Our robotics centre develops walking and handling software, and shows the results to visitors. We need a full-size silver humanoid robot as the common platform for our teams and partner laboratories.

1. Adult shape: two legs, two arms with five-finger hands, and a head that turns and nods. Standing height 1.45 to 1.85 m.
2. We will take 20 robots a year. Build cost is to stay under 60,000 euros each, with all tooling paid off by the first 20.
3. Mass no more than 55 kg, so that two people can lift it into its case.
4. It carries 2 kg in each hand, with the arm at any reach.
5. With that load it walks on level indoor floors, stands on one foot up to the tip of the toe, and squats until the knees are at a right angle and rises again.
6. If pushed, it can place a recovery step within 0.4 s.
7. It runs 2 hours on one charge. Supply is 48 V nominal, and nothing on board may exceed 60 V.
8. A person standing behind it can cut all motion with one push. The computers stay on, and raised arms must not drop.
9. During trials it hangs from our gantry by two slings at the shoulders.
10. It must judge distance to objects in front of it, and speak to people.
11. Visitors should see the working mechanism. The overall look is silver metal.
12. A failed joint must be repairable in our own workshop with hand tools.
13. It is used in dry rooms at 10 to 35 °C.

Choice of processes and suppliers is open.

The designer's answer:

**What the legs must carry**

I size the legs for 63 kg of robot, my running sum of the links, plus 4 kg in the hands. Hip to knee is 343 mm and knee to ankle 350 mm.

- Squat, knees at 90 degrees: the knee lies 245 mm off the line from hip to ankle. With 56 kg above the knees, each takes 56 × 9.81 × 0.245 / 2 = 67 N m. On one leg it is 148 N m.
- One-foot stance, at hip roll: 34.9 kg acts at 115 mm and the free leg's 16.1 kg at 230 mm, so 9.81 × (4.0 + 3.7) = 76 N m.
- Toe tip, 160 mm ahead of the ankle: 67 × 9.81 × 0.16 = 105 N m.
- Recovery step: the knee folds 60 degrees and straightens again in 0.4 s. That averages 5.2 rad/s and peaks near 10.5 rad/s.

**Twenty-nine joints from five drives**

Waist 1, legs 12, arms 14 and neck 2 make 29 powered axes. A drive tailored to each place would give batches of 20 to 40. Five sizes give 60 to 160 a year of each, which suits the cost aim. I buy the frameless motors, reducers and bearings, and make the housings, shafts, flanges and covers. Each drive is then a closed unit that can be changed with hand tools.

Hip pitch and knee decide the largest size. A size 25 strain wave drive at 80:1 gives 178 N m peak, enough for the squat, but its 6,200 rpm motor turns the joint at only 8.1 rad/s. The step needs 10.5. A wide 115 mm motor with a 20:1 planetary reducer gives 2,300 / 20 = 115 rpm, or 12 rad/s, with 78 N m rated and 250 N m peak.

Strain wave drives serve elsewhere: size 25 for hip roll and waist (82 N m rated), size 20 for hip yaw and shoulders (44), size 17 for ankles, upper arm twist and elbows (29), size 11 for forearms, wrists and neck (5).

In the largest drive, six 4 mm spring pins at 28 mm radius carry the peak torque: 250 / (6 × 0.028) = 1.5 kN each. The screws only clamp.

**An ankle that shares two motors**

One drive on each ankle axis would need 105 N m for pitch alone. Size 20 gives 96, so a size 25 drive would have to sit at the ankle. Instead, two size 17 drives sit one above the other in the shank. Each turns a 55 mm crank, and a rod leads to the heel, 55 mm behind the ankle. Equal motion gives pitch, opposed motion gives roll, and both motors add up in pitch: 112 N m. The price is range. The controller must keep each crank within 65 degrees of level, so at 45 degrees of pitch only 15 degrees of roll remain.

**Hips and knees held on both sides**

A leg hung on one side of its drive would load a single output bearing with the whole tilting moment. Hip roll, hip pitch, knee and shoulder roll therefore have a ball bearing on the far side. At the hip a yoke hangs from the yaw drive. It holds the roll drive behind and a pin bearing in front, on an axis that dips 25 degrees forward. A thin crossed roller bearing, 70 × 86 × 8 mm, shares the leg's tilting moment with the yaw drive.

**Arms and a 2 kg load**

Shoulder to grasp is 187 + 238 + 56 + 39 + 100 = 620 mm. The load takes 2 × 9.81 × 0.62 = 12 N m. The 7 kg arm, with its centre put as far out as 0.3 m, adds 21. That makes 33 N m against 44 rated at the shoulder.

The wrist is tighter. The load at 195 mm takes 3.8 N m, and hand and last drive add about 1.2, which equals the 5 N m rating; peak is 11. A size 17 wrist would cure this, but adds mass where the arm feels it most. I keep size 11.

The hands are bought, with six servos each.

**Bare metal without tooling**

Castings would save machining, but every link shape would need a pattern paid off by 20 robots. I mill and turn the links from stock: 7075 in most of pelvis and legs, 6061 in most of torso and arms, and 5052 sheet for torso sides, back and tray. The ankle cross is 42CrMo4 steel. Bare aluminium gives the silver look, and dry rooms allow it. Pockets and windows keep cutter radii in their corners. Most torque-carrying laps are screwed up, reamed through both pieces for dowels and marked as pairs. Helmet shells, chest plate and some small covers are printed in PA12 and the visor in resin, since a mould would not pay either.

**Power, stop and leads**

The pack holds 48 × 15 = 720 Wh, or 360 W over 2 hours. The computers take up to 95 W of that. It reaches 54.6 V when full. Braking energy that it cannot take goes to two choppers, which hold the rails under 58 V.

A red button low on the back opens both drive contactors and leaves the computers on. Spring brakes then hold waist and shoulders, at 0.7 × 80 = 56 N m for each shoulder axis.

Each limb is one chain of supply and bus from drive to drive; only hip yaw and hip roll, like the waist, have leads of their own from a box under the pelvis. Leads pass through the hollow shafts of waist, shoulder pitch, forearm twist and neck yaw. Slack loops cross the other joints and bring the legs' leads past the waist; on arms and legs they are mostly tied down between joint and plug. A stereo depth camera sits in the forehead and a speaker behind the chin.

**Order of assembly**

Drives are built and wired on the bench, with the cover last. The waist housing goes on the pelvis plate; yaw drives, bearings and yokes follow from below, then each complete leg. Waist drive, torso floor, sides, electronics and battery follow, then the shoulder beam, arms, head and chest plate. To change a drive, the link on its output comes off, its plugs are pulled and its screws taken out. All three hip drives also need the leg taken out of its yoke, and the roll drive's bonded cowl must be loosened to free its mount. Where a lead runs through a drive's shaft, one of its plugs has to be taken off and fitted again.

**Check against the brief**

1. Height: met, 1,402 + 34 + 202 = 1,638 mm to the crown, within 1,450 to 1,850. Shape: met, with two legs, two five-finger hands and a head that turns 60 and nods 25 degrees each way.
2. Volume suits machining and printing. Cost: not costed; quotes have to show it under 60,000 euros before release. Five drive sizes, links without tooling and bought hands serve it.
3. Mass: missed. Torso 10.1, head 1.3, pelvis 5.5, legs 32.2 and arms 14.0 make about 63 kg, 8 over. Steel reducers and bearings in 29 drives weigh heavily. The excess, and what the changes under 8 and 9 and any under 4 and 5 add, must come mainly out of the legs: lighter drives and links that still suffice for 5 and 6 have to be worked out, at a higher price. Until then the gantry lifts the robot into its case, not two people.
4. Payload: shoulders have margin; a long hold at full wrist lever has none, and is to be tested, as is the grip. If the wrist fails there, it must go to size 17.
5. Squat: 67 N m against 78 rated. With the hips over the ankles it would take 44 degrees of toe lift, and the ankle has 30, so the hips go back and the trunk leans forward: balance is to be tested. One-foot stance: 76 against 82 with both arms hanging; an arm held out over the free leg adds up to 33, which is above the rating, so only briefly. Toe tip: 105 against 58 rated and 112 peak, so only briefly. How long the hip roll and ankle drives bear this has to be worked out; if too short, they must grow or the legs get lighter still. Walking: to be tested.
6. Recovery step: the knee's speed suffices, 12 rad/s against 10.5, down to about 42 V. A nearly empty pack of 13 cells sinks below that, so the charge at which walking must end has to be worked out; balance is to be tested.
7. Voltage: the battery gives 54.6 V at most and the choppers hold under 58 V, but each takes only 20 A, so hard braking on a full battery is to be tested. Two hours: to be tested.
8. Stop: one push cuts the drives. Upper arms are held, 33 N m against 56, but none of the arm's own drives beyond the shoulder has a brake, so a forearm or hand can sink: missed there. All five drives beyond each shoulder must get spring brakes, which cost length, mass and battery charge; how they fit into sizes 17 and 11, and how the arm's links and leads then run, has to be worked out. The legs have none either and give way, so the robot must hang. Leg brakes would not save it in mid-step, so it may stand under power only in the gantry's slings, no slacker than the trial needs. Whether shows to visitors can keep to that is still to be asked of the buyer.
9. Gantry: met at rest, with 67 × 9.81 / 2 = 329 N, load included, against about 0.7 kN on each of two M6 lifting eyes, 202 mm apart. A head turned far to the side would touch upright slings, so the eyes' place and the bar's length must keep them clear, or the controller must limit the turn. Catching a fall: missed. To limit its pull, the slings hang from a bar, and the bar's middle from a tear-webbing absorber; both are to be supplied with the robot. The absorber tears at 2 kN and lets through 2.5 kN at most, or 1.25 kN for each eye. After 0.3 m of slack, robot and load tear open 67 × 9.81 × 0.3 / (2,000 - 657) = 0.15 m of it. That overloads an M6 eye, rated at about 0.7 kN, by 80%. Stronger eyes, their place and their seats in the top plate have to be worked out: a ring only 2 mm wider than the present 31 mm all but touches the chin when the head is turned by 60 degrees. If the head so turned also nods by 15 degrees, the chin strikes even the present ring, so the controller must limit the nod by the turn. For eyes at the present place the plate's screws suffice; another place needs this sum anew. If the trunk leans 30 degrees, the plate tips on the sleeve's flat, and its two M4 screws there take (0.63 × 45 + 1.08 × 14.7) / 9.7 = 4.6 kN. The outer one gets two thirds, 3.0 kN, against a proof load of 5.1 kN in class 8.8. With stronger eyes, catching a fall is to be tested, first with a dead weight.
10. Camera and speaker: fitted; performance to be tested.
11. Look: met, with ankle cranks, rods and thigh lattices in the open, links of bare aluminium and a silver helmet.
12. Repair: drives are changed whole with hand tools, but their motors are bonded in, reamed pairs must stay together and a new piece means reaming again. A spare hip yaw drive must come with its bearing, and with spacer and shim faced to suit, since that takes a lathe. Time to be tested.
13. Dry rooms: suits the bare metal and open plugs. Heat at 35 °C is to be tested.

The model below still lacks the arm brakes, the stronger lifting eyes with their bar and absorber, and the lighter legs. All three hold up its release: the first two because people stand close by, the third because it redraws the legs.

design.py (build123d, millimetres) builds the pieces and their assembly, and ends with product, the parts list, where each made piece names the folder of its shop programs. Part 1 of 5:

FILE: design.py
"""Full-size electric humanoid: 29 rotary drives in five sizes, two bought hands, bare aluminium links."""

import math
from bisect import bisect
from collections import defaultdict
from dataclasses import dataclass
from functools import cache
from itertools import accumulate

from build123d import *


# ---------------------------------------------------------------- screws and fits; every screw is set with medium threadlocker, which also seals the holes round a reducer
PITCH = {2: 0.4, 2.5: 0.45, 3: 0.5, 4: 0.7, 5: 0.8, 6: 1.0, 8: 1.25}
CLEAR = {2: 2.4, 2.5: 2.9, 3: 3.4, 4: 4.5, 5: 5.5, 6: 6.6, 8: 9.0}  # ISO 273, medium
CAP_HEAD = {2: 3.8, 2.5: 4.5, 3: 5.5, 4: 7.0, 5: 8.5, 6: 10.0}  # ISO 4762
COUNTERBORE = {2: 4.4, 2.5: 5.1, 3: 6.2, 4: 7.8, 5: 9.4, 6: 11.0}
KEY = {2: 1.5, 2.5: 2.0, 3: 2.5, 4: 3.0, 5: 4.0, 6: 5.0}
SUNK_HEAD = 2.24  # ISO 10642, in diameters
SEALS = {12: 19, 15: 23, 17: 25, 20: 30}  # outside, by shaft
TUBE_BEARINGS = {"MR117": (7, 11, 3), "679": (9, 14, 3), "6701": (12, 18, 4)}
BALL_BEARINGS = {"6801": (12, 21, 5), "6802": (15, 24, 5), "6803": (17, 26, 5), "6804": (20, 32, 7), "6805": (25, 37, 7)} | TUBE_BEARINGS
LEAD_IN = 0.4
SLIP = 0.06  # off the diameter of a pilot
PRESS = 0.04  # onto a bush in its reamed hole
SEAT = 0.02  # play of a bearing ring on aluminium, H7, where it is bonded, clamped or floats; and of a pilot that lines up two bearings
JOURNAL = 0.01  # onto the ground steel shaft in a bearing, k5
TUBE_PRESS = 0.03  # onto the ground output tube in its flange
NIP = 0.03  # by which a shim stands proud of its room, so that it clamps its bearing ring
FLOAT = 0.2  # behind a rotor's rear bearing, so that the end shield cannot pinch it
FAR_FLOAT = 0.5  # behind the outer ring of a far-side bearing, which slides in its seat
BOND = 0.04  # off the diameter of a bonded seat
KEY_PLAY = 0.05  # round a key, so that the screws draw a housing into its saddle
PILOT = 2.2  # length of a spigot
LENGTHS = (4, 5, 6, 8, 10, 12, 14, 16, 18, 20, 25, 30, 35, 40, 45)
CLIP, CLIP_RISE, CLIP_FOOT = 10, 2.5, 2.0  # a cable clip's width, how far it lifts the cable, and its foot
CRADLES = {2.5: (11.5, 7), 3: (14, 10)}  # length and width of a screwed cradle, by its screw
RUN = 1.0  # between links that turn past each other
WASHER = 1.6
PIN_THREAD = 11  # ISO 7379, M6


# ---------------------------------------------------------------- drives
@dataclass(frozen=True)
class Drive:
    """One size of joint drive. Its axis is Z, its output face lies at z = 0, and depths count back from there."""

    name: str
    od: float  # housing
    flange: float  # thickness of the output flange
    recess: float  # pilot recess in the output face
    link: tuple  # screws in the output face: circle, thread, count
    rim: tuple  # radial screws in the flange and in the housing: thread, count
    pad: tuple  # two screws in the flat on the housing: thread, spacing
    bore: float  # output bearing
    race: float
    race_width: float
    gear_width: float  # room for the reducer: the long cup of a high-torque strain wave set, and 1 mm
    spline_d: float  # outside and width of the circular spline, or of the ring gear's flange
    spline: float
    cup: float  # flexspline or planet carrier
    gear: tuple  # screws through bearing and reducer: circle, thread, count, length
    boss: tuple  # screws from the flange into the reducer's output: circle, thread, count, length
    pins: tuple  # a spring pin between each two of those screws: circle, diameter, length
    bearing: str  # of the rotor
    tube_bearing: str  # in the cover
    stator: tuple  # outside, bore, stack
    cover: float
    board: float
    back: tuple  # cover screws: thread, length
    brake: float  # outside, or 0
    hub: str  # far-side bearing on the cover, or ""
    ratio: int
    rated: float
    peak: float
    grams: tuple  # stator, rotor, fixed gear, output gear, input gear, outer race, inner race, reducer case or planet

    planetary = property(lambda s: s.ratio == 20)
    flange_d = property(lambda s: (s.bore if s.planetary else s.od - 2) + 1)
    front = property(lambda s: s.flange + RUN)
    gear_at = property(lambda s: s.front + s.race_width)
    wall_at = property(lambda s: s.gear_at + s.gear_width)
    shaft = property(lambda s: BALL_BEARINGS[s.bearing][0])
    shaft_bore = property(lambda s: max(s.shaft - 4, s.tube + 0.5))
    seat = property(lambda s: BALL_BEARINGS[s.bearing][1])
    width = property(lambda s: BALL_BEARINGS[s.bearing][2])
    bearing_at = property(lambda s: s.wall_at + SEAL_WIDTH + SHOULDER)
    motor_at = property(lambda s: s.bearing_at + s.width)
    stack_at = property(lambda s: s.motor_at + 1 + END_TURNS)
    shield_at = property(lambda s: s.stack_at + s.stator[2] + END_TURNS + 2)
    cover_at = property(lambda s: s.shield_at + SHIELD)
    hub_end = property(lambda s: s.shield_at - SPIGOT + s.width + SHOULDER)
    disc_at = property(lambda s: s.cover_at + BRAKE_WIDTH + BRAKE_PLATE)
    encoder_at = property(lambda s: s.disc_at + LINING + AIR_GAP + BRAKE_PLATE if s.brake else s.hub_end + 1)
    encoder_bore = property(lambda s: s.shaft - (2 if s.brake else 1))
    board_at = property(lambda s: s.encoder_at + ENCODER_WIDTH + READ_GAP + sum(READER))
    post = property(lambda s: round(s.board_at - s.cover_at))
    floor_at = property(lambda s: s.board_at + BOARD + HEAT_PAD)
    length = property(lambda s: s.floor_at + (COVER_END + 0.5 * s.planetary if s.hub else COVER_WALL))
    collar = property(lambda s: s.od + (2 if s.planetary else 4))
    collar_flat = property(lambda s: s.od / 2 + (0.4 if s.planetary else 0.9))
    stop_at = property(lambda s: s.wall_at - 3 if s.planetary else s.front + COLLAR_WIDTH)
    rim_at = property(lambda s: s.front + RIM_SETBACK)
    pad_at = property(lambda s: (s.wall_at + s.motor_at) / 2)
    pad_r = property(lambda s: s.od / 2 - PAD_DEPTH)
    back_circle = property(lambda s: (s.od + s.stator[0]) / 2)
    boss_d = property(lambda s: s.pins[0] + s.pins[1] + 2)
    web = property(lambda s: s.race_width // 3)
    kind = property(lambda s: {32: "Small", 55: "Large", 80: "Heavy"}[s.board])
    socket = property(lambda s: SOCKETS[s.kind])
    lead = property(lambda s: 1.9 if s.od > 50 else 0.9)  # a phase wire in PTFE: 1.5 or 0.2 square millimetres
    lead_bore = property(lambda s: 3.2 if s.od > 50 else 2.2)
    band = property(lambda s: 4 if s.od > 50 else 3.5)  # width of an encoder ring
    encoder = property(lambda s: s.tail + 4 * s.band + 2)
    tail = property(lambda s: BALL_BEARINGS[s.tube_bearing][0])  # of the output tube
    tube = property(lambda s: s.tail + 1)
    tube_bore = property(lambda s: s.tube - 2 * TUBE_WALL)
    tube_end = property(lambda s: s.floor_at + BALL_BEARINGS[s.tube_bearing][2])
    cover_hole = property(lambda s: BALL_BEARINGS[s.tube_bearing][1] - 1.5)
    race_bore = property(lambda s: s.tube + (3 if s.od > 50 else 2))
    tube_seal = property(lambda s: (max(s.shaft - 1, s.tube + 4), 3))  # outside, width
    socket_at = property(lambda s: s.board_at - s.socket[2] / 2)
    wall_cutter = property(lambda s: 8 if s.od > 90 else 6)
    window_cutter = property(lambda s: 6 if s.kind == "Heavy" else 4)
    socket_y = property(lambda s: s.socket[1] / 2 + (1.0 if s.kind == "Large" else 0.3))  # the XT30 has a lug beside its body
    mouth = property(lambda s: round(math.sqrt((s.board / 2) ** 2 - (s.socket_y + s.socket[1] / 2) ** 2), 1))
    pole_x = property(lambda s: s.mouth - POLES[s.kind][1])


SEAL_WIDTH, SHOULDER, END_TURNS, SHIELD, SPIGOT, COVER_STEP = 3.0, 1.0, 3.0, 2.0, 1.0, 0.8
SHIELD_PILOT, COVER_PILOT, PILOT_WALL, PILOT_PLAY = 4.0, 2.0, 1.4, 0.03  # the end shield's two rings, H7/g6: round the end turns into the housing, and into the cover
ROTOR_RIM, ROTOR_WEB, TUBE_WALL, PLUG_LAND = 3.5, 1.5, 1.0, 2.5
BRAKE_WIDTH, BRAKE_PLATE, LINING, AIR_GAP, DISC_FLOAT = 6.0, 1.2, 1.4, 0.2, 0.5
DISC_PLAY = 0.16  # across the two flats on which the disc slides
BRAKE_EAR, BRAKE_EARS = (6, 2), (77, 197, 317)  # width and thickness; degrees
ENCODER_WIDTH, OUTPUT_RING, READ_GAP = 4.0, 2.0, 0.5
READER, READER_HEADER, READER_PINS = (2.5, 1.0, 1.0), 270, (100, 200)  # heights of its header, board and sensors; degrees
BOARD, HEAT_PAD, COVER_END, COVER_WALL, COVER_FLANGE = 1.6, 2.4, 3.0, 1.5, 2.5
RIM_SETBACK, PAD_DEPTH, RECESS_DEPTH, SHAFT_FLAT, INPUT_WIDTH = 9.0, 2.0, 2.5, 0.5, 6.0
COLLAR_WIDTH, CUP_WALL, RING_GEAR, PLANET = 3.0, 0.4, 94, (22, 11)  # a planet's bore and width
SOCKETS = {"Small": (6.5, 12.0, 2.2, 14, 4.5), "Large": (9.0, 13.6, 5.2, 20, 6.3), "Heavy": (18.2, 20.0, 8.2, 22, 7.8)}  # length, width, height; the grip and the nose of its plug
LEAD_ANGLE, PHASE_PITCH, BRAKE_ANGLE, BRAKE_SPREAD = 150, 28, 215, 2.5
PHASE_PADS, PHASE_HOLES = {32: 14.4, 55: 24.7, 80: 36.7}, {55: 1.8, 80: 2.2}  # radius and hole, by board
# Amass XT30PW-M and XT60PW-M: the hole of a pole, how far it lies behind the mouth, and the places of supply and return from the socket's middle
POLES = {"Large": (1.9, 13.1, (4.4, -0.6)), "Heavy": (2.7, 16.35, (5.85, -1.35))}
ANCHORS = {"Large": (1.0, 10.0, 3.0), "Heavy": (1.8, 6.0, 3.15)}  # their two anchor pins: hole, ahead of the poles, outside each
FLANGE_RELIEF = {"20": 8, "25": 11, "115": 10}  # by size: the holes that lighten the output flange
COVER_RELIEF = (99, 11, range(40, 340, 20))  # circle, diameter and degrees of the holes that lighten the largest cover's flange
MOTOR_GROOVE = (90, 50, 68)  # diameter and depths of the groove round the size 25 motor
SADDLE_SCREWS = (55, 78, 128, 155)  # degrees to each side, round the housing of the largest drive
BOARD_SCREWS = {32: (28.5, (90, 270)), 55: (48.0, (60, 180, 300)), 80: (72.0, (60, 180, 300))}  # by board: circle, angles

D11 = Drive("11", 48, 6, 22, (31.5, 3, 4), (2.5, 6), (3, 10), 40, 29, 8, 15.5, 40, 5, 27, (35, 2, 8, 25), (15, 2.5, 4, 12), (16, 2, 12), "6801", "MR117", (38, 24, 8), 38, 32, (2.5, 10), 0, "", 100, 5, 11, (45, 15, 25, 17, 19, 31, 20, 14))
D17 = Drive("17", 70, 7, 36, (44, 4, 6), (3, 8), (4, 12), 62, 46, 10, 21, 60, 6.5, 44, (54, 3, 12, 35), (20, 4, 6, 16), (26, 3, 14), "6802", "679", (60, 40, 10), 60, 55, (2.5, 10), 0, "", 80, 29, 56, (131, 42, 60, 46, 38, 88, 65, 35))
D20 = Drive("20", 80, 8, 42, (56, 4, 8), (3, 16), (5, 14), 70, 53, 10, 22.5, 70, 7.5, 51, (62, 3, 12, 35), (24, 4, 6, 16), (28, 3, 16), "6803", "679", (70, 46, 11), 70, 55, (2.5, 10), 42, "6804", 80, 44, 96, (200, 56, 98, 56, 48, 109, 83, 51))
D25 = Drive("25", 97, 9, 50, (64, 5, 8), (4, 8), (), 85, 64, 12, 25, 85, 10, 63, (75, 4, 12, 40), (32, 5, 6, 20), (36, 4, 18), "6804", "6701", (85, 58, 12), 85, 80, (3, 12), 56, "", 80, 82, 178, (299, 82, 183, 96, 68, 195, 139, 76))
D115 = Drive("115", 124, 8, 84, (102, 5, 16), (4, 8), (), 112, 90, 10, 32, 112, 2, 88, (101, 4, 12, 16), (50, 6, 6, 16), (56, 4, 18), "6804", "6701", (115, 85, 18), 85, 80, (2.5, 10), 0, "6805", 20, 78, 250, (640, 182, 236, 160, 14, 239, 204, 34))
DRIVES = (D11, D17, D20, D25, D115)


# ---------------------------------------------------------------- skeleton
HIP_X, HIP_Z, ROLL_DIP, YOKE_UP, YAW_UP = 115, 783, 25, 108, 121
THIGH = 343
SHANK, ANKLE_Z = 350, 90
PELVIS_Z, WAIST_Z, SHOULDER_Z = 940, 1044, 1320
PITCH_X, SHOULDER_X, TWIST_X, ELBOW_X = 176, 245, 377, 432
ELBOW_OFFSET, FOREARM_LENGTH, WRIST_REACH, WRIST_LINK, WRIST_DROP, HAND_FLANGE = 49, 155, 34, 56, 14, 39
NECK_Y, NECK_Z = 7, 1402

POSE = {1: (0, -9, 1, (85, 85, 5, 5), 25, 17), -1: (1, 21, 9, (85, 85, 85, 0), 25, 17)}

# ---------------------------------------------------------------- hips and legs
PELVIS = [(0, -58), (135, -58, 12), (164, -25, 20), (164, 25, 20), (135, 58, 12), (0, 58)]
PELVIS_T, YAW_COLLAR = 12, 96
YAW_BEARING = (70, 86, 8)  # thin crossed roller bearing between collar and yoke, which shares the leg's tilting moment with the drive's own
YAW_SHOULDERS, YAW_PRESSER, PRESSER_SCREWS = (74, 80.5), (99, 3), (91, 16)  # that its two rings bear on; outside and thickness; circle and count
PRESSER_GAP = 0.2  # by which the collar ends short of the bearing, so that the presser bears on the ring alone
YAW_RINGS, SHIM_LIP = ("spacer", "presser", "shim"), (67, 1.2)  # bore and length of the lip that centres the shim in the bearing
PELVIS_FLOOR, WAIST_WINDOW, WAIST_CIRCLE = 4, (56, 24), 108.5
WAIST_SPIGOT = (94, 101, 2.5)  # bore, outside, height
WAIST_OD, WAIST_NECK, WAIST_STEP = 116, 106, 50
WAIST_RELIEF = (WAIST_OD - 5, 13, WAIST_STEP - 3)  # diameter and heights of the groove inside
HUB_BOX = ((-25, 25), (-52, 26), 62)
HUB_SCREWS = [(x, y) for x in (-18, 18) for y in (-36, 18)]
LEG_LEAD, ROLL_LEAD, PELVIS_LEAD, ROLL_CRADLE = 8, 7, 9.5, 88  # diameters; where the roll drive's lead is tied to the pelvis
MOUNT_CRADLE_TURN, ROLL_CLIP = 30, (29, 11)  # degrees by which the yoke's cradle leads the roll loop backward; the clip on the roll drive's cover, outward and up
INLINE_PLUGS, KEEPER_WALL = {"plug": (16, 8, 24), "bus plug": (10, 9, 16)}, 3  # a mated pair; the wall of the keeper behind it
YOKE_WIDTH, YOKE_OUTER, YOKE_INNER, YOKE_TOP, YOKE_FLOOR, RIB_TILT = 76, 107, 84, 8, 91, 30
HIP_ROLL, YOKE_STEPS = (-20, 40), (4, 10, 28)  # the yoke's inside falls away in steps, for the drum to pass; they run out in the windows' ends, clear of the slanted ribs
EYE_FRONT, EYE_BACK, EYE_RECESS, PIN_DISH, PIN_SUNK = 92, 75, 68, 44, 1.5
ROLL_FACE, ROLL_RING, ROLL_LUG, COWL = 71, 110, 17, 124
LUG_SCREWS, LUG_DOWELS, LUG_SPAN = [(way * x, h) for way in (1, -1) for x, h in ((30, 60), (23, 70))], [(-11, 65), (11, 65)], (51, 76)
YOKE_HOLE = (20, 36)  # beside and above the eye
DOWEL = 24  # length
DOWELLED = [
    ["Hip yoke", "Roll mount"],
    *([f"Thigh core {hand}", f"Thigh {plate}"] for hand in ("left", "right") for plate in ("inner", "outer")),
    *(["Shank frame", f"Shank cheek {plate}"] for plate in ("inner", "outer")),
    *(["Torso side", f"Torso {plate}"] for plate in ("floor", "deck")),
    *(["Arm sleeve", f"Shoulder cheek {plate}"] for plate in ("upper", "lower")),
    ["Elbow link", "Forearm heel"],
]
SADDLE, SADDLE_BAND, PIVOT_FACE, CROSS_WEB = 131, (-26, 4), 73, 3.5  # the two halves of the hip's cross
LEAD_PLATE = [(-28, -50), (28, -50), (56, -73), (56, -86), (38, -86), (20, -75, 10), (-17, -75), (-28, -60)]  # holds the pitch drive's two leads, inside the thigh's sweep
LEAD_PLATE_T, LEAD_CRADLES = 2, ((48, -80.5), (-D115.socket_y, -68))
DRUM, DRUM_END = 132, 83
DRUM_FACE, CUP_BORE, CUP_FLOOR, CAP = 75, 127, 2.5, 6
THIGH_CORE, THIGH_SIDE, THIGH_DEPTH, THIGH_RAIL, THIGH_WEB, THIGH_SKIN = 44, 55, 45, 35, (36, 44), 3  # windows and pockets keep a cutter's radius in their corners
SPINE, SPINE_END, SPINE_TOP = 22, 268, DRUM_END - CAP
CORE_TOP, RUNG_PITCH, RUNG_FIRST, RUNG_RISE, RUNG = 243, 54, 94, 10, 8
KNEE_SEAM = (28, 2, 58.2)  # across the front of the barrel: below the axis, width, and its floor ahead of the axis
REAR_RELIEF = 3  # off the rear lattice, between its edges
CORE_HOLLOW, KNEE_WINDOW = 217, (56, 10)  # round the hip axis, for the yoke to pass; width and start of the gap for the plugs, on top of the barrel
FUSE, FUSE_TAIL = (13, 9, 22), 5  # the inline holder behind the knee, and the lead between it and its plug
THIGH_SCREWS = [(y, z) for y in (-40, 40) for z in (RUNG_FIRST, RUNG_FIRST + RUNG_PITCH, CORE_TOP - 7)]
THIGH_DOWELS = [(y, RUNG_FIRST + 2 * RUNG_PITCH) for y in (-40, 40)]
SHANK_CHEEK, CHEEK_T, SHANK_TOP, SHANK_HEAD, SHANK_DEPTH = 57, 7, 82, 122, 22
SHANK_SCREWS = [(y, z) for y in (-13, 13) for z in (-SHANK_TOP - 9, -SHANK_HEAD + 9)]
SHANK_OUTER_SCREWS = [*SHANK_SCREWS[::2], (0, -(SHANK_TOP + SHANK_HEAD) / 2)]  # the outer lap leaves its lower corners to the upper crank
SHANK_DOWELS = [(0, -SHANK_TOP - 7), (0, -SHANK_HEAD + 7)]  # 8 mm, for the knee's torque
ANKLE_DRIVES, ANKLE_RING, SHANK_WIDTH, CRANK_FACE = (165, 250), 79, 32, 41
SHANK_RELIEF = ((12, -13), (8, 0), (12, 13))  # diameter and y of the holes between the two rings
CRANK, CRANK_T, BALL_WIDTH, ROD_END, ROD_THREAD = 55, 8, 20, 36, 12
CRANK_ENDS, CRANK_SWING, CRANK_GAP = (28, 9), 65, 1  # radii at hub and pin, degrees either side of level, and the room left there
ROD_EYE, ROD_GAP = 24, 2  # a rod end's head, and the room round it
PIN, PIN_SEAT, CROSS_SEAT, HEEL_T = 8, CRANK_T + PILOT, 8, 14  # the shoulder of each ankle pin sits in a reamed seat, and its thread only holds it in
CROSS, LUG, BUSH, FORK_ROOT, HEEL_WEB = (13, 25, 9), 10, 10, 33, 14
FOOT, FOOT_T, SOLE_T, SENSOR, SENSOR_CIRCLE, BRACKET_T = (-160, 83, 80), 10, 4, (70, 20), 56, 6

# ---------------------------------------------------------------- torso
TORSO_X, TORSO_FRONT, TORSO_BACK, TORSO_T, FRAME_T, FLOOR_Z, SIDE_FRONT = 120, -45, 80, 3, 8, 1052, -29
BEAM, BEAM_FLAT, BEAM_INNER, BEAM_SCREWS = 95, 46.5, 40, (81, 111)
DECK_Z = SHOULDER_Z - BEAM_FLAT - FRAME_T
RAIL, RAIL_HEAD, LEDGE, BEAM_SEAM = (18.5, 28), 4.5, 38.5, 131  # two rails on the deck carry each sleeve on ledges this far under its axis; but for the seam
FLOOR_SCREWS, DECK_SCREWS, BACK_SCREWS, STRUT_SCREWS = (-8, 26, 60), (-34, 36, 60), (-90, 0, 90), (86, 98)
FLOOR_DOWELS, DECK_DOWELS, FLOOR_HOLE, DECK_HOLE = (-21, 72), (-12, 72), (28, 74, 50), (18, 92, 60)  # cable holes: diameter, x, y
CHOPPER, CHOPPER_AT, CHOPPER_SCREWS, CHOPPER_HOLE = (60, 24, 16), (104, 44), 40, 8  # under the floor, which cools them and shields the battery
TOP_PLATE, TOP_T, NECK_COLLAR, EYE_X, EYE_Y = (128, 36), 14, 57, 101, 5
BRIDGE, BRIDGE_SCREWS = 36, [(-10, -14), (10, -14)]
BACK_T, STOP_Z = 1.5, 1082
PANEL = {"Stop button": (0, 22, 36), "Power button": (50, 16, 22), "Charging socket": (-50, 16, 16)}  # across the back, thread, depth
BATTERY, BATTERY_SCREWS = ((14, 78), (1105, 1235)), [(y, z) for y in (30, 62) for z in (1120, 1220)]
TRAY_Y, TRAY_T, TRAY_Z, TRAY_FLANGE, TRAY_SCREWS = 9, 2, (1075, 1258), 26, [(-8, 1090), (-8, 1243)]
COMPUTER, COMPUTER_AT, COMPUTER_SCREWS = (88, 96, 34), (60, 1128), [(x, z) for x in (-36, 36) for z in (-40, 40)]
POWER_BOARD, POWER_RISE, POWER_Z, STANDOFF = (150, 76), 6, 1220, 8  # its middle lies POWER_RISE above the row of contactors
POWER_SCREWS = [(x, y) for x in (-70, 70) for y in (-27, 27)]
POWER_PORTS = {  # on the power board
    "battery": (68.5, 0), "stop": (-69, 0), "left leg": (56, -26), "right leg": (-56, -26), "left hip": (14.5, -26.5), "right hip": (-14.5, -26.5), "pelvis": (0, -26), "vision": (38, -26), "motion": (-38, -26),
    "left arm": (52, 24), "right arm": (-52, 24), "neck": (27, 24), "bus": (-29, 24), "left chopper": (9, 24), "right chopper": (-9, 24),
}
CHEST_T, CHEST_TAB, CHEST_FRONT, CHEST_BENDS = 5, -BEAM_FLAT, -71, (1046, 1092, 1268, 1298)
CHEST = [(0, 1286), (10, 1286, 4), (24, 1276, 12), (75, 1331, 5), (114, 1331, 5), (157, 1261, 5), (154, 1098, 10), (149, 1059, 6), (83, 1003, 3), (80, 1050, 8), (58, 1066, 20), (0, 1066)]
CHEST_WINDOWS = [
    ([(98, 1298), (80, 1298), (38, 1269), (97, 1213)], 5), ([(28, 1252), (88, 1195), (28, 1178)], 4), ([(84, 1181), (28, 1157), (29, 1090)], 4), ([(96, 1176), (47, 1096), (100, 1068)], 4),
    ([(118, 1278), (147, 1247), (115, 1227)], 8), ([(141, 1226), (112, 1204), (141, 1138)], 6), ([(113, 1170), (147, 1090), (110, 1066)], 6),
]
CHEST_TOP_SCREWS, CHEST_LOW_SCREWS, CHEST_DOTS = (84, 104), [(90, 1021), (99, 1029), (108, 1037)], [(-14, 1260), (14, 1260), (0, 1176)]

# ---------------------------------------------------------------- arms and hands
ARM_OD, ARM_BAND, ARM_FLAT, ARM_REAR, ARM_STEP, CHEEK_SCREWS = 79, 84, 41, 61, 109, (85.5, 95.5)
ARCH_SPLAY = (30, 20)  # degrees by which the tie on the roll axis and the clip on the upper cheek open the cable's arch
CHEEK_DOWELS = (77, 104)  # 6 mm, for the shoulder's torque
ARM_RELIEF = 33  # four bays thin the sleeve's wall inside, to this far above and below its axis
ROLL_MIDDLE, ELBOW_MIDDLE = 50, 35.5  # depths at which the arm's axis crosses these drives
CHEEK_R, CHEEK_TOP, CHEEK_BOTTOM, CHEEK_PLATE, CHEEK_TONGUE, CHEEK_BEND = 42, 60, -60, 6, 5, (46, 70)
ELBOW_T, POST, HEEL_FLAT, HEEL_LENGTH, FOREARM, WRIST_T = 8, 48, 24, 28, 61, 6
POST_CIRCLE, HEEL_SPIGOT, FOREARM_BORE, FOREARM_WINDOW, SLEEVE_WINDOW = 28, 10, 57, (32, 56, 98), (40, 28)  # windows for plugs and fingers
POST_DOWEL, HEEL_PAD, HEEL_HOLLOW, HEEL_WELL = (5, 26), 11, (48, -13), (24, -25)  # two dowels for the elbow's torque; under the heel's flat; diameters and floors
FOREARM_BOARD, FOREARM_POST, FOREARM_SCREWS = 50, 13, [(21 * math.cos(a), 21 * math.sin(a)) for a in map(math.radians, (0, 120, 240))]
FOREARM_PORTS = {"elbow": (-19, 0), "wrist": (6, -16), "hand": (14, 13)}
WRIST_LEAD, HAND_PAIR = 3, 2  # the wrist drives' lead and the hand's 24 V pair run side by side
WRIST_LEADS = WRIST_LEAD + HAND_PAIR
PALM = [(0, -26, 26, -26, 26, 2), (14, -26, 26, -26, 26, 2), (30, -24, 23, -27, 27, 2.2), (50, -20, 16, -34, 33, 3), (75, -18, 13, -41, 38, 4), (105, -16, 12, -41, 41, 5), (131, -12, 10, -40, 40, 5)]
KNUCKLE_X, FINGER_PITCH, FINGER, PHALANX, FINGERTIP, COUPLER, COUPLER_ANGLE = 140, 20, (17, 16), 36, 46, 5, 48
THUMB_AT, THUMB_LENGTH, THUMB_RISE, THUMB_LEAN = (40, 18, 38), 50, 17, 20

# ---------------------------------------------------------------- head: heights count from the neck's pitch axis
HEAD_Z = NECK_Z + WRIST_REACH
HELMET = [  # height, half width, front, back, fullness
    (-41, 36, -76, 8, 2.3), (-34, 47, -90, 24, 2.3), (-22, 55, -100, 44, 2.3), (4, 65, -106, 74, 2.4), (54, 79, -108, 100, 2.5), (94, 82, -106, 104, 2.5),
    (124, 80, -104, 100, 2.5), (152, 72, -96, 91, 2.4), (176, 58, -68, 79, 2.3), (192, 41, -34, 66, 2.2), (200, 20, -2, 48, 2.1), (202, 5, 18, 30, 2),
]
HELMET_WALL, JAW = 2.5, [(-69, -60), (-69, -32, 4), (4, -16, 8), (12, 16, 12), (120, 34), (120, -60)]
VISOR_SEAM = (-71, 1, 0.6)  # on each side, where its front meets the temple: y, width, depth
VISOR, EAR_Z, EAR, EAR_DISC, EAR_SEAT, EAR_FACE, EAR_PAD = (55, 115), 94, 102, 78, 72, 84, 3
CAMERA, CAMERA_Z, CAMERA_FRONT, CAMERA_SCREWS = (90, 25, 25), 143, -115, 45
USB_X, USB_PLUG, NAIL_NOTCH = 34, (12, 6.5, 16), (12, 2.5)
SPEAKER, SPEAKER_Y, GRILLE, GRILLE_PITCH = (36, 6), -94, (9, 5), 6
FRAME_WIDTH, FRAME_WEB, EAR_SCREWS = 40, 4, (-10, 10)
FRAME_RIB = (3, 10)  # along each edge of the stem: width, and height at the crossbar


# ---------------------------------------------------------------- features that many pieces share
SIDE, FRONT, PLAN = Plane.YZ, Plane.XZ, Plane.XY  # sketches in (y, z), (x, z) and (x, y); FRONT looks toward -Y
X, Y, Z = (1, 0, 0), (0, 1, 0), (0, 0, 1)
BACK_X, BACK_Y, DOWN = (-1, 0, 0), (0, -1, 0), (0, 0, -1)
CUT, KEEP = Mode.SUBTRACT, Mode.INTERSECT


def polar(r, angle, x=0.0, y=0.0):
    return (x + r * math.cos(math.radians(angle)), y + r * math.sin(math.radians(angle)))


def spot(origin, out, x=None):
    """The place of a hole or screw: its Z points out of the work."""
    return Plane(origin, x_dir=x, z_dir=out).location


def bolt_circle(circle, count, z=0.0, out=1, start=None):
    """Places on a circle about Z that look up or down; the first lies half a pitch from X."""
    start = 180 / count if start is None else start
    return [spot((*polar(circle / 2, start + 360 * k / count), z), (0, 0, out), (1, 0, 0)) for k in range(count)]


def radial(d, count, z, start=0.0):
    """Places round a cylinder about Z that look outward."""
    return [spot((*polar(d / 2, a), z), (*polar(1, a), 0), (0, 0, 1)) for a in (start + 360 * k / count for k in range(count))]


def moved(frame, places):
    return [frame * p for p in places]


def chamfered(points):
    """An outline whose points (a, b, c) have a chamfer c."""
    out = []
    for before, p, after in zip(points[-1:] + points[:-1], points, points[1:] + points[:1]):
        for q in (before, after) if len(p) == 3 else (p,):
            share = p[2] / math.dist(p[:2], q[:2]) if len(p) == 3 else 0
            out.append((p[0] + (q[0] - p[0]) * share, p[1] + (q[1] - p[1]) * share))
    return out


def turned(points, at=Location(), mode=Mode.ADD):
    """Revolves the outline (diameter, z) or (diameter, z, chamfer) about Z of the place at."""
    plane = Plane(at * Plane.XZ.location)
    with BuildSketch(plane) as section:
        Polygon(*chamfered([(p[0] / 2, *p[1:]) for p in points]), align=None)
    revolve(section.sketch, Axis(at), mode=mode)


def ring(inside, outside, z0, z1, at=Location(), mode=Mode.ADD):
    turned([(inside, z0), (outside, z0), (outside, z1), (inside, z1)], at, mode)


def block(xs, ys, zs, mode=Mode.ADD):
    with Locations((sum(xs) / 2, sum(ys) / 2, sum(zs) / 2)):
        Box(abs(xs[1] - xs[0]), abs(ys[1] - ys[0]), abs(zs[1] - zs[0]), mode=mode)


def outline(points, radius=0.0):
    """A face through points (a, b) or (a, b, corner radius); the others take radius."""
    edges, corners = [], []
    for before, p, after in zip(points[-1:] + points[:-1], points, points[1:] + points[:1]):
        at, r = Vector(*p[:2]), p[2] if len(p) == 3 else radius
        u, v = (Vector(*before[:2]) - at).normalized(), (Vector(*after[:2]) - at).normalized()
        half = math.radians(u.get_angle(v)) / 2
        corners.append((at + u * (r / math.tan(half)), at + (u + v).normalized() * (r / math.sin(half) - r), at + v * (r / math.tan(half))) if r else (at,))
    for corner, following in zip(corners, corners[1:] + corners[:1]):
        if len(corner) == 3:
            edges.append(Edge.make_three_point_arc(*corner))
        if (corner[-1] - following[0]).length > 1e-6:
            edges.append(Edge.make_line(corner[-1], following[0]))
    face = Face(Wire(edges))
    return face if face.normal_at().Z > 0 else -face


def both_sides(points):
    """A half outline, and its mirror image about the second axis."""
    return points + [(-p[0], *p[1:]) for p in reversed(points) if p[0]]


def flipped(points):
    return [(-p[0], *p[1:]) for p in points]


def prism(faces, plane, start, end, mode=Mode.ADD):
    """Extrudes faces, drawn in the plane, from start to end along its normal."""
    with BuildSketch(plane.offset(start)) as sketch:
        add(faces)
    extrude(sketch.sketch, end - start, dir=plane.z_dir, mode=mode)


def disc(d, x=0.0, y=0.0):
    return Face(Wire.make_circle(d / 2, Plane((x, y, 0))))


def oblong(x0, x1, y0, y1, radius):
    return outline([(x0, y0), (x1, y0), (x1, y1), (x0, y1)], radius)


def sector(r, start, end):
    return outline([(0, 0), polar(r, start), polar(r, (start + end) / 2), polar(r, end)])


def lever(r0, r1, length):
    """Two round ends, at the origin and at length along the first axis, joined by their tangents."""
    a = math.degrees(math.acos((r0 - r1) / length))
    p, q = [polar(r0, k) for k in (a, 180, -a)], [polar(r1, k, length) for k in (-a, 0, a)]
    return Face(Wire([Edge.make_three_point_arc(*p), Edge.make_line(p[2], q[0]), Edge.make_three_point_arc(*q), Edge.make_line(q[2], p[0])]))


def rounded(shape, radius, hollow=False):
    """The faces of shape with their sharp corners rounded: the outer ones, or the hollow ones."""

    def filled(face, v):
        return sum(face.is_inside((*polar(0.2, a + 1, v.X, v.Y), 0)) for a in range(0, 360, 10))

    faces = []
    for face in shape.faces():
        corners = [v for v in face.vertices() if (filled(face, v) > 19 if hollow else filled(face, v) < 17)]
        faces.append(face.fillet_2d(radius, corners) if corners else face)
    return faces


def blend(radius, first, *others):
    """One face from several, with a cutter's radius in the corners between them."""
    return rounded(first + list(others), radius, True)[0]


def shrunk(points, by):
    """A convex outline with each side moved in."""
    turn = math.copysign(1, sum(p[0] * q[1] - p[1] * q[0] for p, q in zip(points, points[1:] + points[:1])))
    out = []
    for before, p, after in zip(points[-1:] + points[:-1], points, points[1:] + points[:1]):
        u, v = (Vector(*p) - Vector(*before)).normalized(), (Vector(*after) - Vector(*p)).normalized()
        move = Vector(-u.Y - v.Y, u.X + v.X) * (turn * by / (1 + u.dot(v)))
        out.append((p[0] + move.X, p[1] + move.Y))
    return out


def pair(points, radius):
    """A window and its mirror image."""
    return [outline(points, radius), outline(flipped(points), radius)]


def seat_of(number):
    """Diameter and depth of a ball bearing's seat."""
    return BALL_BEARINGS[number][1] + SEAT, BALL_BEARINGS[number][2]


def pilot(s, at=Location()):
    """The spigot that enters a drive's output face."""
    turned([(0, 0), (s.recess - SLIP, 0), (s.recess - SLIP, -PILOT, LEAD_IN), (0, -PILOT)], at)


def drive_seat(s, at, mouth, end, lead_in=LEAD_IN):
    """A bore for the drive that lies at the place at, between two depths. The housing's collar stops in a pocket at its mouth, and the collar's flat clocks it."""
    pocket = disc(s.collar + 0.4) & oblong(-s.od, s.collar_flat + 0.1, -s.od, s.od, 0)
    prism(pocket, Plane(at), -mouth, -s.stop_at, CUT)
    edge = [(s.od + 2 * lead_in, -s.stop_at), (s.od, -s.stop_at - lead_in)] if lead_in else [(s.od, -s.stop_at)]
    turned([(0, -s.stop_at), *edge, (s.od, -end), (0, -end)], at, CUT)


def sleeve_mouth(s, face):
    """The same stop in a turned sleeve, from the bore outward; face: the height of the drive's output face."""
    return [(s.od, face - s.stop_at, LEAD_IN), (s.collar + 0.4, face - s.stop_at), (s.collar + 0.4, face - s.front, LEAD_IN)]


@cache
def cutter(*points):
    with BuildPart() as tool:
        turned([(0, points[0][1]), *points, (0, points[-1][1])])
    return tool.part


def bore_out(places, *points):
    with Locations(*places):
        add(cutter(*points), mode=CUT)


def drill(places, d, depth):
    bore_out(places, (d, 0.5), (d, -depth))


def tap(places, thread, depth, blind=True):
    """Tapped holes; a blind one is drilled two pitches deeper."""
    core = thread - PITCH[thread]
    bore_out(places, (thread, 0.5), (thread, -depth), *([(core, -depth), (core, -depth - 2 * PITCH[thread])] if blind else []))


def ream(places, d, depth, blind=False):
    """Reamed holes; a blind one ends in the drill's point."""
    bore_out(places, (d, 0.5), (d, -depth), *([(d - 0.2, -depth), (0.4, -depth - 0.3 * (d - 0.2))] if blind else []))


def counterbore(places, thread, depth, head, rise=0.5):
    bore_out(places, (COUNTERBORE[thread], rise), (COUNTERBORE[thread], -head), (CLEAR[thread], -head), (CLEAR[thread], -depth))


def countersink(places, thread, depth):
    top = SUNK_HEAD * thread
    bore_out(places, (top + 1, 0.5), (CLEAR[thread], (CLEAR[thread] - top) / 2), (CLEAR[thread], -depth))


def female(places, thread, depth):
    """The tapped holes of a bought piece, for the product's list."""
    return [{"male": False, "d": thread, "pitch": PITCH[thread], "from": list(p.position), "to": list((p * Pos(0, 0, -depth)).position)} for p in places]


# ---------------------------------------------------------------- standard parts
def make_screw(standard, thread, length):
    top = {"ISO4762": thread, "ISO7380": 0.55 * thread, "ISO10642": 0}[standard]
    head = {
        "ISO4762": [(thread, 0), (CAP_HEAD[thread], 0), (CAP_HEAD[thread], top, thread / 12)],
        "ISO7380": [(thread, 0), (1.9 * thread, 0), (1.9 * thread, 0.15 * top), (1.5 * thread, 0.62 * top), (0.9 * thread, top)],
        "ISO10642": [(thread, -0.62 * thread), (SUNK_HEAD * thread, 0)],
    }[standard]
    with BuildPart() as screw:
        turned([(0, -length), (thread, -length, thread / 10), *head, (0, top)])
        with BuildSketch(Plane.XY.offset(top)):
            RegularPolygon(KEY[thread] / 2 * (1 if standard == "ISO4762" else 0.8), 6, major_radius=False)
        extrude(amount=-0.45 * thread, mode=CUT)
    return screw.part


def make_bearing_ring(number, outer):
    bore, outside, width = BALL_BEARINGS[number]
    split = bore + 0.32 * (outside - bore)
    track = [(split, width / 2 - 0.6), (split + 1.2, width / 2), (split, width / 2 + 0.6)] * (number in TUBE_BEARINGS)
    with BuildPart() as race:
        if outer:
            turned([(split + 0.2, 0), (outside, 0, 0.3), (outside, width, 0.3), (split + 0.2, width), *[(d + 0.2, z) for d, z in track[::-1]]])
        else:
            turned([(bore, 0), (split, 0), *track, (split, width), (bore, width)])
    return race.part


def make_shoulder_screw(length):
    """ISO 7379, 8 mm shoulder, M6: the shoulder ends at z = 0."""
    with BuildPart() as screw:
        turned([(0, -PIN_THREAD), (6, -PIN_THREAD, 0.6), (6, 0), (7.97, 0), (7.97, length), (13, length), (13, length + 5.5, 0.5), (0, length + 5.5)])
        with BuildSketch(PLAN.offset(length + 5.5)):
            RegularPolygon(2, 6, major_radius=False)
        extrude(amount=-3.3, mode=CUT)
    return screw.part


def make_lock_nut():
    """ISO 4035 M8."""
    with BuildPart() as nut:
        with BuildSketch():
            RegularPolygon(6.5, 6, major_radius=False)
            Circle(4, mode=CUT)
        extrude(amount=4)
    return nut.part


def make_pin_nut():
    """ISO 7040 M6."""
    with BuildPart() as nut:
        with BuildSketch():
            RegularPolygon(5, 6, major_radius=False)
            Circle(3, mode=CUT)
        extrude(amount=5.2)
        turned([(6, 5.2), (9.4, 5.2), (9.4, 7, 0.7), (6, 7)])
    return nut.part


def make_washer():
    """ISO 7089 M6."""
    with BuildPart() as washer:
        ring(6.4, 12, 0, WASHER)
    return washer.part


def make_post(length):
    """A male-female standoff M2; it stands on z = 0."""
    with BuildPart() as post:
        turned([(0, -3), (2, -3, 0.2), (2, 0), (3.2, 0), (3.2, length), (2, length), (2, length - 5), (0, length - 5)])
    return post.part


def make_yaw_bearing(outer):
    bore, outside, width = YAW_BEARING
    split, middle = (bore + outside) / 2 - 1, width / 2
    with BuildPart() as race:
        if outer:
            turned([(split + 0.2, 0), (outside, 0, 0.3), (outside, width, 0.3), (split + 0.2, width), (split + 0.2, middle + 1.5), (split + 2.6, middle), (split + 0.2, middle - 1.5)])
        else:
            turned([(bore, 0), (split, 0), (split, middle - 1.4), (split + 2.3, middle), (split, middle + 1.4), (split, width), (bore, width)])
    return race.part


def make_clinch_nut():
    with BuildPart() as nut:
        turned([(3, -0.9), (4.2, -0.9), (4.2, 0), (6.3, 0), (6.3, 1.5), (3, 1.5)])
    return nut.part


def make_plain(d, length, edge):
    """A dowel or a disc magnet."""
    with BuildPart() as plain:
        turned([(0, 0), (d, 0, edge), (d, length, edge), (0, length)])
    return plain.part


def make_spring_pin(d, length):
    """ISO 8748, as it sits in its hole: its coils make a wall of a quarter of the diameter."""
    with BuildPart() as pin:
        turned([(d / 2, 0), (d, 0, d / 10), (d, length, d / 10), (d / 2, length)])
    return pin.part


def make_grommet(hole, bore, length, lip):
    """z = 0 is the mouth of its hole. Without a bore it is a blanking plug."""
    with BuildPart() as grommet:
        top = [(hole + 2 * lip, 0), (hole + 2 * lip, lip, lip / 2), (bore, lip)] if lip else [(bore, 0)]
        turned([(bore, -length), (hole, -length), (hole, 0), *top])
    return grommet.part


def make_clip(d):
    """A bonded saddle with its tie: it lies on z = 0, and the cable runs along X."""
    with BuildPart() as clip:
        prism(oblong(-CLIP / 2, CLIP / 2, -CLIP / 2, CLIP / 2, 1.5), PLAN, 0, CLIP_FOOT)
        prism(disc(d + 2, 0, CLIP_RISE + d / 2) - disc(d, 0, CLIP_RISE + d / 2), SIDE, -1.5, 1.5)
    return clip.part


def make_push_mount(d, hole):
    """The same on a fir-tree plug, whose fins press into that hole; drawn smooth"""
    with BuildPart() as mount:
        add(make_clip(d))
        ring(0, hole + 3, 0, CLIP_FOOT / 2)
        ring(hole - 3, hole + 0.1, -2 * PLUG_LAND, 0)
    return mount.part


def make_cradle(d, thread):
    """A saddle with two ties, and a screw between them."""
    length, width = CRADLES[thread]
    with BuildPart() as cradle:
        prism(oblong(-length / 2, length / 2, -width / 2, width / 2, 1.5), PLAN, 0, CLIP_FOOT)
        for way in (1, -1):
            prism(disc(d + 2, 0, CLIP_RISE + d / 2) - disc(d, 0, CLIP_RISE + d / 2), SIDE, way * (length / 2 - 2.7), way * (length / 2 - 0.2))
        countersink([Pos(0, 0, CLIP_FOOT)], thread, CLIP_FOOT + 1)
    return cradle.part


def make_standoff():
    with BuildPart() as standoff:
        ring(3, 4.2, 0, STANDOFF)
    return standoff.part


def make_lifting_eye():
    """DIN 580 M6."""
    with BuildPart() as eye:
        turned([(0, -13), (6, -13, 0.6), (6, 0), (20, 0), (20, 3), (10, 9), (0, 9)])
        with Locations(Location((0, 0, 21), (90, 0, 0))):
            Torus(12.5, 2.8)
    return eye.part


# ---------------------------------------------------------------- the pieces of a drive
def gear_holes(s, depth):
    return bolt_circle(s.gear[0], s.gear[2], -depth, start=0)


def boss_holes(s, depth):
    return bolt_circle(s.boss[0], s.boss[2], -depth)


def pin_holes(s, depth):
    return bolt_circle(s.pins[0], s.boss[2], -depth, start=0)


def brake_holes(s, depth):
    return [spot((*polar((s.brake + BRAKE_EAR[0] - 1) / 2, a), -depth), DOWN, X) for a in BRAKE_EARS]


def back_holes(s, depth):
    return bolt_circle(s.back_circle, 8 if s.planetary else 4, -depth, -1)


def board_holes(s, depth):
    circle, angles = BOARD_SCREWS[s.board]
    return [spot((*polar(circle / 2, a), -depth), DOWN, X) for a in angles]


def link_holes(s, z=0.0):
    return bolt_circle(s.link[0], s.link[2], z)


def flange_holes(s, d):
    return radial(d, s.rim[1], -s.flange / 2)


def case_holes(s, d, angles=SADDLE_SCREWS):
    if s.planetary:
        return [radial(d, 1, -s.pad_at, side * a)[0] for a in angles for side in (1, -1)]
    return radial(d, s.rim[1], -s.rim_at)


def pad_holes(s, r):
    return [spot((r, side * s.pad[1] / 2, -s.pad_at), (1, 0, 0), (0, 0, 1)) for side in (1, -1)]


def phase_angles(board):
    return [LEAD_ANGLE - PHASE_PITCH * (k - (board == 32)) for k in range(3)]


def lead_holes(s, depth):
    """Each phase wire runs straight from the winding to its hole in the board."""
    return [spot((*polar(PHASE_PADS[s.board], a), -depth), DOWN) for a in phase_angles(s.board)]


def housing_outline(s):
    c, stator, collar_at = LEAD_IN, s.stator[0], s.stop_at - COLLAR_WIDTH
    outside = [(s.collar, -collar_at, c), (s.collar, -s.stop_at), (s.od - SLIP, -s.stop_at), (s.od - SLIP, -s.shield_at, c)]
    gear = [(s.bore, -s.wall_at), (s.bore, -s.front, c)]
    if s.planetary:
        waist = [(s.bore + 4, -housing_waist(s)), (RING_GEAR + 5, -housing_waist(s)), (RING_GEAR + 5, -collar_at)]
        outside[:0] = [(s.bore + 4, -s.front, c), *waist]
        gear[:1] = [(RING_GEAR + BOND, -s.wall_at), (RING_GEAR + BOND, -s.gear_at - s.spline, c), (s.bore, -s.gear_at - s.spline)]
    elif s.od > 50:
        d, near, far = housing_relief(s)
        gear[:1] = [(s.spline_d, -s.wall_at), (s.spline_d, -far, *[c] * (s.spline_d < s.bore)), (d, -far), (d, -near), (s.bore, -near)]
    if s is D25:
        d, near, far = MOTOR_GROOVE
        outside[-1:-1] = [(s.od - SLIP, -near), (d, -near), (d, -far), (s.od - SLIP, -far)]
    motor = [(stator + BOND, -s.shield_at, c), (stator + BOND, -s.stack_at), (stator - 2, -s.stack_at), (stator - 2, -s.motor_at)]
    wall = [(s.seat + SEAT, -s.motor_at, c), (s.seat + SEAT, -s.bearing_at), (s.seat - 3, -s.bearing_at), (s.seat - 3, -s.wall_at - SEAL_WIDTH), (SEALS[s.shaft], -s.wall_at - SEAL_WIDTH), (SEALS[s.shaft], -s.wall_at, c)]
    return outside + motor + wall + gear


def housing_relief(s):
    """Diameter and depths of the groove that thins the wall between the radial screws and the circular spline."""
    return s.od - 4.5, s.rim_at + s.rim[0] + 1, s.wall_at - s.spline


def housing_waist(s):
    """Depth at which the largest housing narrows, behind the screws of its bearing."""
    return s.gear_at + s.spline + 12

def wall_pocket(s):
    """The pocket on the motor's side of the wall. It reaches out between the screws: those of the reducer, or the radial ones of the largest drive."""
    if s.planetary:
        core, margin, angles = s.od - 22, 5, sorted(side * a % 360 for a in SADDLE_SCREWS for side in (1, -1))
    else:
        core, margin, angles = s.gear[0] - 2.5 * s.gear[1], 7, [360 * k / s.gear[2] for k in range(s.gear[2])]
    gaps = [(a + margin, b - margin) for a, b in zip(angles, angles[1:] + [angles[0] + 360]) if b - a >= 30]
    bays = [rounded(disc(s.stator[0] - 2.4) & sector(s.od, *gap), s.wall_cutter / 2 + 0.1)[0] for gap in (gaps[1:-1] if s.pad else gaps)]
    return disc(core) + bays - disc(s.seat + 4)


def make_housing(s):
    with BuildPart() as housing:
        turned(housing_outline(s))
        block((s.collar_flat, s.od), (-s.od, s.od), (COLLAR_WIDTH - s.stop_at, -s.stop_at), CUT)
        if s.od > 50:
            prism(wall_pocket(s), PLAN, -s.wall_at - SEAL_WIDTH, -s.motor_at, CUT)
        if s.planetary:
            tap(gear_holes(s, s.gear_at + s.spline), s.gear[1], 9.6)
            prism([Rot(0, 0, 360 * (k + 0.5) / s.gear[2]) * oblong(RING_GEAR / 2 + 1.6, s.bore / 2 - 0.5, -8.5, 8.5, 3.3) for k in range(s.gear[2])], PLAN, -s.gear_at, 2.5 - housing_waist(s), CUT)
        else:
            tap(gear_holes(s, s.wall_at), s.gear[1], s.motor_at - s.wall_at + 0.1, False)
        tap(back_holes(s, s.shield_at), s.back[0], s.back[1] - SHIELD - COVER_FLANGE + 1)
        tap(case_holes(s, s.od - SLIP), s.rim[0], *((8, True) if s.planetary else ((s.od - s.bore) / 2 + 0.5, False)))
        if s.pad:
            block((s.pad_r, s.od), (-s.od, s.od), (-s.wall_at, -s.motor_at), CUT)
            tap(pad_holes(s, s.pad_r), s.pad[0], max(7, 2 * s.pad[0] + 0.5))
    return housing.part


def shaft_seats(s):
    """The ground diameters and the depths between which they lie: gear, seal and bearing, magnets, bearing, brake, encoder."""
    d, nose, rear = s.shaft, s.wall_at - 0.5, s.shield_at - SPIGOT
    tail = s.cover_at + BRAKE_WIDTH - 1 if s.brake else s.encoder_at
    seats = [(d - 1 - BOND, nose - INPUT_WIDTH, nose), (d + JOURNAL, nose, s.motor_at), (d + 2.5 - BOND, s.stack_at, rear), (d + JOURNAL, rear, tail)]
    return seats + [(d - 1 - BOND, tail, s.encoder_at)] * bool(s.brake) + [(s.encoder_bore - BOND, s.encoder_at, s.encoder_at + 1.5)]


def shaft_outline(s, stock=0.0):
    """stock: left on the seats' diameters for grinding."""
    points, edge = [], 0.2 + stock / 2
    for k, (d, start, end) in enumerate(shaft_seats(s)):
        points += [(d + stock, -start, edge), (d + stock, -end)] if k < 2 else [(d + stock, -start), (d + stock, -end, edge)]
    collar = [(s.shaft + 2.5, -s.motor_at), (s.shaft + 2.5, -s.motor_at - 1), (s.shaft + 5, -s.motor_at - 1), (s.shaft + 5, -s.stack_at)]
    return [(s.shaft_bore, points[0][1]), *points[:4], *collar, *points[4:], (s.shaft_bore, points[-1][1])]


def disc_flats(s):
    """Width across the flats in the hub of the brake's disc."""
    return s.shaft - 1 + BOND - 2 * SHAFT_FLAT


def make_rotor_shaft(s):
    """One flat drives the reducer, and two the brake's disc."""
    flat = (s.shaft - 1) / 2 - SHAFT_FLAT
    with BuildPart() as shaft:
        turned(shaft_outline(s))
        block((flat, s.od), (-s.od, s.od), (0, -s.wall_at + 0.5), CUT)
        for way in (1, -1) * bool(s.brake):
            block((way * (disc_flats(s) - DISC_PLAY) / 2, way * s.od), (-s.od, s.od), (-shaft_seats(s)[4][1], -s.length), CUT)
    return shaft.part


def shield_outline(s):
    """As turned: the room between the hub and the cover's pilot is milled."""
    c, face, hub = LEAD_IN, s.shield_at - SPIGOT, s.seat + 4 - BOND
    rim, floor, nose, crest = s.cover_at - COVER_STEP, face + s.width + FLOAT, s.shield_at - SHIELD_PILOT, s.cover_at + COVER_PILOT
    front, rear, inside = s.stator[0] + BOND - PILOT_PLAY, s.cover - 2 * COVER_WALL - PILOT_PLAY, s.stator[0] - 2 * PILOT_WALL
    outside = [(front, -nose, c), (front, -s.shield_at), (s.od - 0.4, -s.shield_at), (s.od - 0.4, -rim), (rear, -rim), (rear, -crest, c), (hub, -crest), (hub, -s.hub_end, c)]
    return outside + [(s.seat - 3, -s.hub_end), (s.seat - 3, -floor), (s.seat + SEAT, -floor), (s.seat + SEAT, -face, c), (inside, -face), (inside, -nose)]


def make_end_shield(s):
    with BuildPart() as shield:
        turned(shield_outline(s))
        ring(s.seat + 4 - BOND, s.cover - 2 * (COVER_WALL + PILOT_WALL), -s.cover_at, -s.cover_at - COVER_PILOT, mode=CUT)
        drill(back_holes(s, s.cover_at - COVER_STEP), CLEAR[s.back[0]], SHIELD + SPIGOT)
        drill(lead_holes(s, s.cover_at), s.lead_bore, SHIELD + SPIGOT + 1)
        tap(board_holes(s, s.cover_at) + brake_holes(s, s.cover_at) * bool(s.brake), 2, SHIELD + SPIGOT + 0.1, False)
    return shield.part


def cover_outline(s):
    c, inside, flange, end = LEAD_IN, s.cover - 2 * COVER_WALL, s.cover_at + COVER_FLANGE, cover_end(s)
    points = [(inside, COVER_STEP - s.cover_at, 0.3), (s.od - 0.4, COVER_STEP - s.cover_at), (s.od - 0.4, -flange, c), (s.cover, -flange), (s.cover, -s.length, 1)]
    seat = seat_of(s.tube_bearing)[0]
    if s.hub:
        bore = BALL_BEARINGS[s.hub][0]
        points += [(bore + 3.4, -s.length), (bore + 3.4, -hub_seat(s)), (bore - SEAT, -hub_seat(s)), (bore - SEAT, -end, c)]
    else:
        points += [(s.cover_hole + 5, -s.length), (s.cover_hole + 5, -end, 1)]
    return points + [(s.cover_hole, -end, c), (s.cover_hole, -s.tube_end), (seat, -s.tube_end), (seat, -s.floor_at, 0.3), (inside, -s.floor_at)]


def hub_seat(s):
    """Depth of the shoulder for the far-side bearing."""
    return DRUM_FACE + SHANK_CHEEK if s.planetary else s.length + RUN + 0.5


def cover_end(s):
    return hub_seat(s) + BALL_BEARINGS[s.hub][2] if s.hub else s.tube_end + PLUG_LAND


def plug_window(s):
    half, high = s.socket_y + s.socket[1] / 2 + 1.5, max(s.socket[2] / 2 + 0.8, 2.4)
    return oblong(-half, half, -s.socket_at - high, -s.socket_at + high, s.window_cutter / 2 + 0.2)


def make_cover(s):
    with BuildPart() as cover:
        turned(cover_outline(s))
        drill(back_holes(s, s.cover_at + COVER_FLANGE), CLEAR[s.back[0]], COVER_FLANGE + COVER_STEP + 1)
        if s.planetary:
            circle, d, angles = COVER_RELIEF
            drill([spot((*polar(circle / 2, a), -s.cover_at - COVER_FLANGE), DOWN) for a in angles], d, COVER_FLANGE + COVER_STEP + 1)
        prism(plug_window(s), SIDE, s.mouth - 1, s.cover / 2 + 1, CUT)
    return cover.part


def flange_outline(s):
    c, pilot, stop, end = LEAD_IN, s.race_bore - SEAT, RECESS_DEPTH + SHOULDER, s.front + s.web - 0.4
    face = [(s.tube_bore, -RECESS_DEPTH, c), (s.recess, -RECESS_DEPTH), (s.recess, 0, c), (s.flange_d - SLIP, 0, c), (s.flange_d - SLIP, -s.flange, c)]
    return face + [(s.race - 4, -s.flange), (s.race - 4, -s.front), (pilot, -s.front), (pilot, -end, 0.3), (s.tube, -end, 0.3), (s.tube, -stop), (s.tube_bore, -stop)]


def make_output_flange(s):
    with BuildPart() as flange:
        turned(flange_outline(s))
        countersink(boss_holes(s, RECESS_DEPTH), s.boss[1], s.front)
        ream(pin_holes(s, RECESS_DEPTH), s.pins[1], s.front)
        tap(link_holes(s), s.link[1], s.front + 1, False)
        if s.name in FLANGE_RELIEF:
            drill(bolt_circle(s.recess + FLANGE_RELIEF[s.name] + 2.4, s.link[2], start=0), FLANGE_RELIEF[s.name], s.front + 1)
        if not s.planetary:
            tap(flange_holes(s, s.flange_d - SLIP), s.rim[0], 1.5 * s.rim[0] + 1.5)
    return flange.part


def tube_seats(s):
    """The ground diameters and the depths between which they lie: flange and seal, encoder ring and bearing."""
    shoulder = s.encoder_at + ENCODER_WIDTH - OUTPUT_RING
    return [(s.tube + TUBE_PRESS, RECESS_DEPTH + SHOULDER, shoulder), (s.tail - SEAT, shoulder, s.tube_end)]


def tube_outline(s, stock=0.0):
    """stock: left on the diameters for grinding."""
    (d, start, shoulder), (tail, _, end), edge = *tube_seats(s), 0.15 + stock / 2
    return [(s.tube_bore, -start), (d + stock, -start, edge), (d + stock, -shoulder, edge), (tail + stock, -shoulder), (tail + stock, -end, edge), (s.tube_bore, -end)]
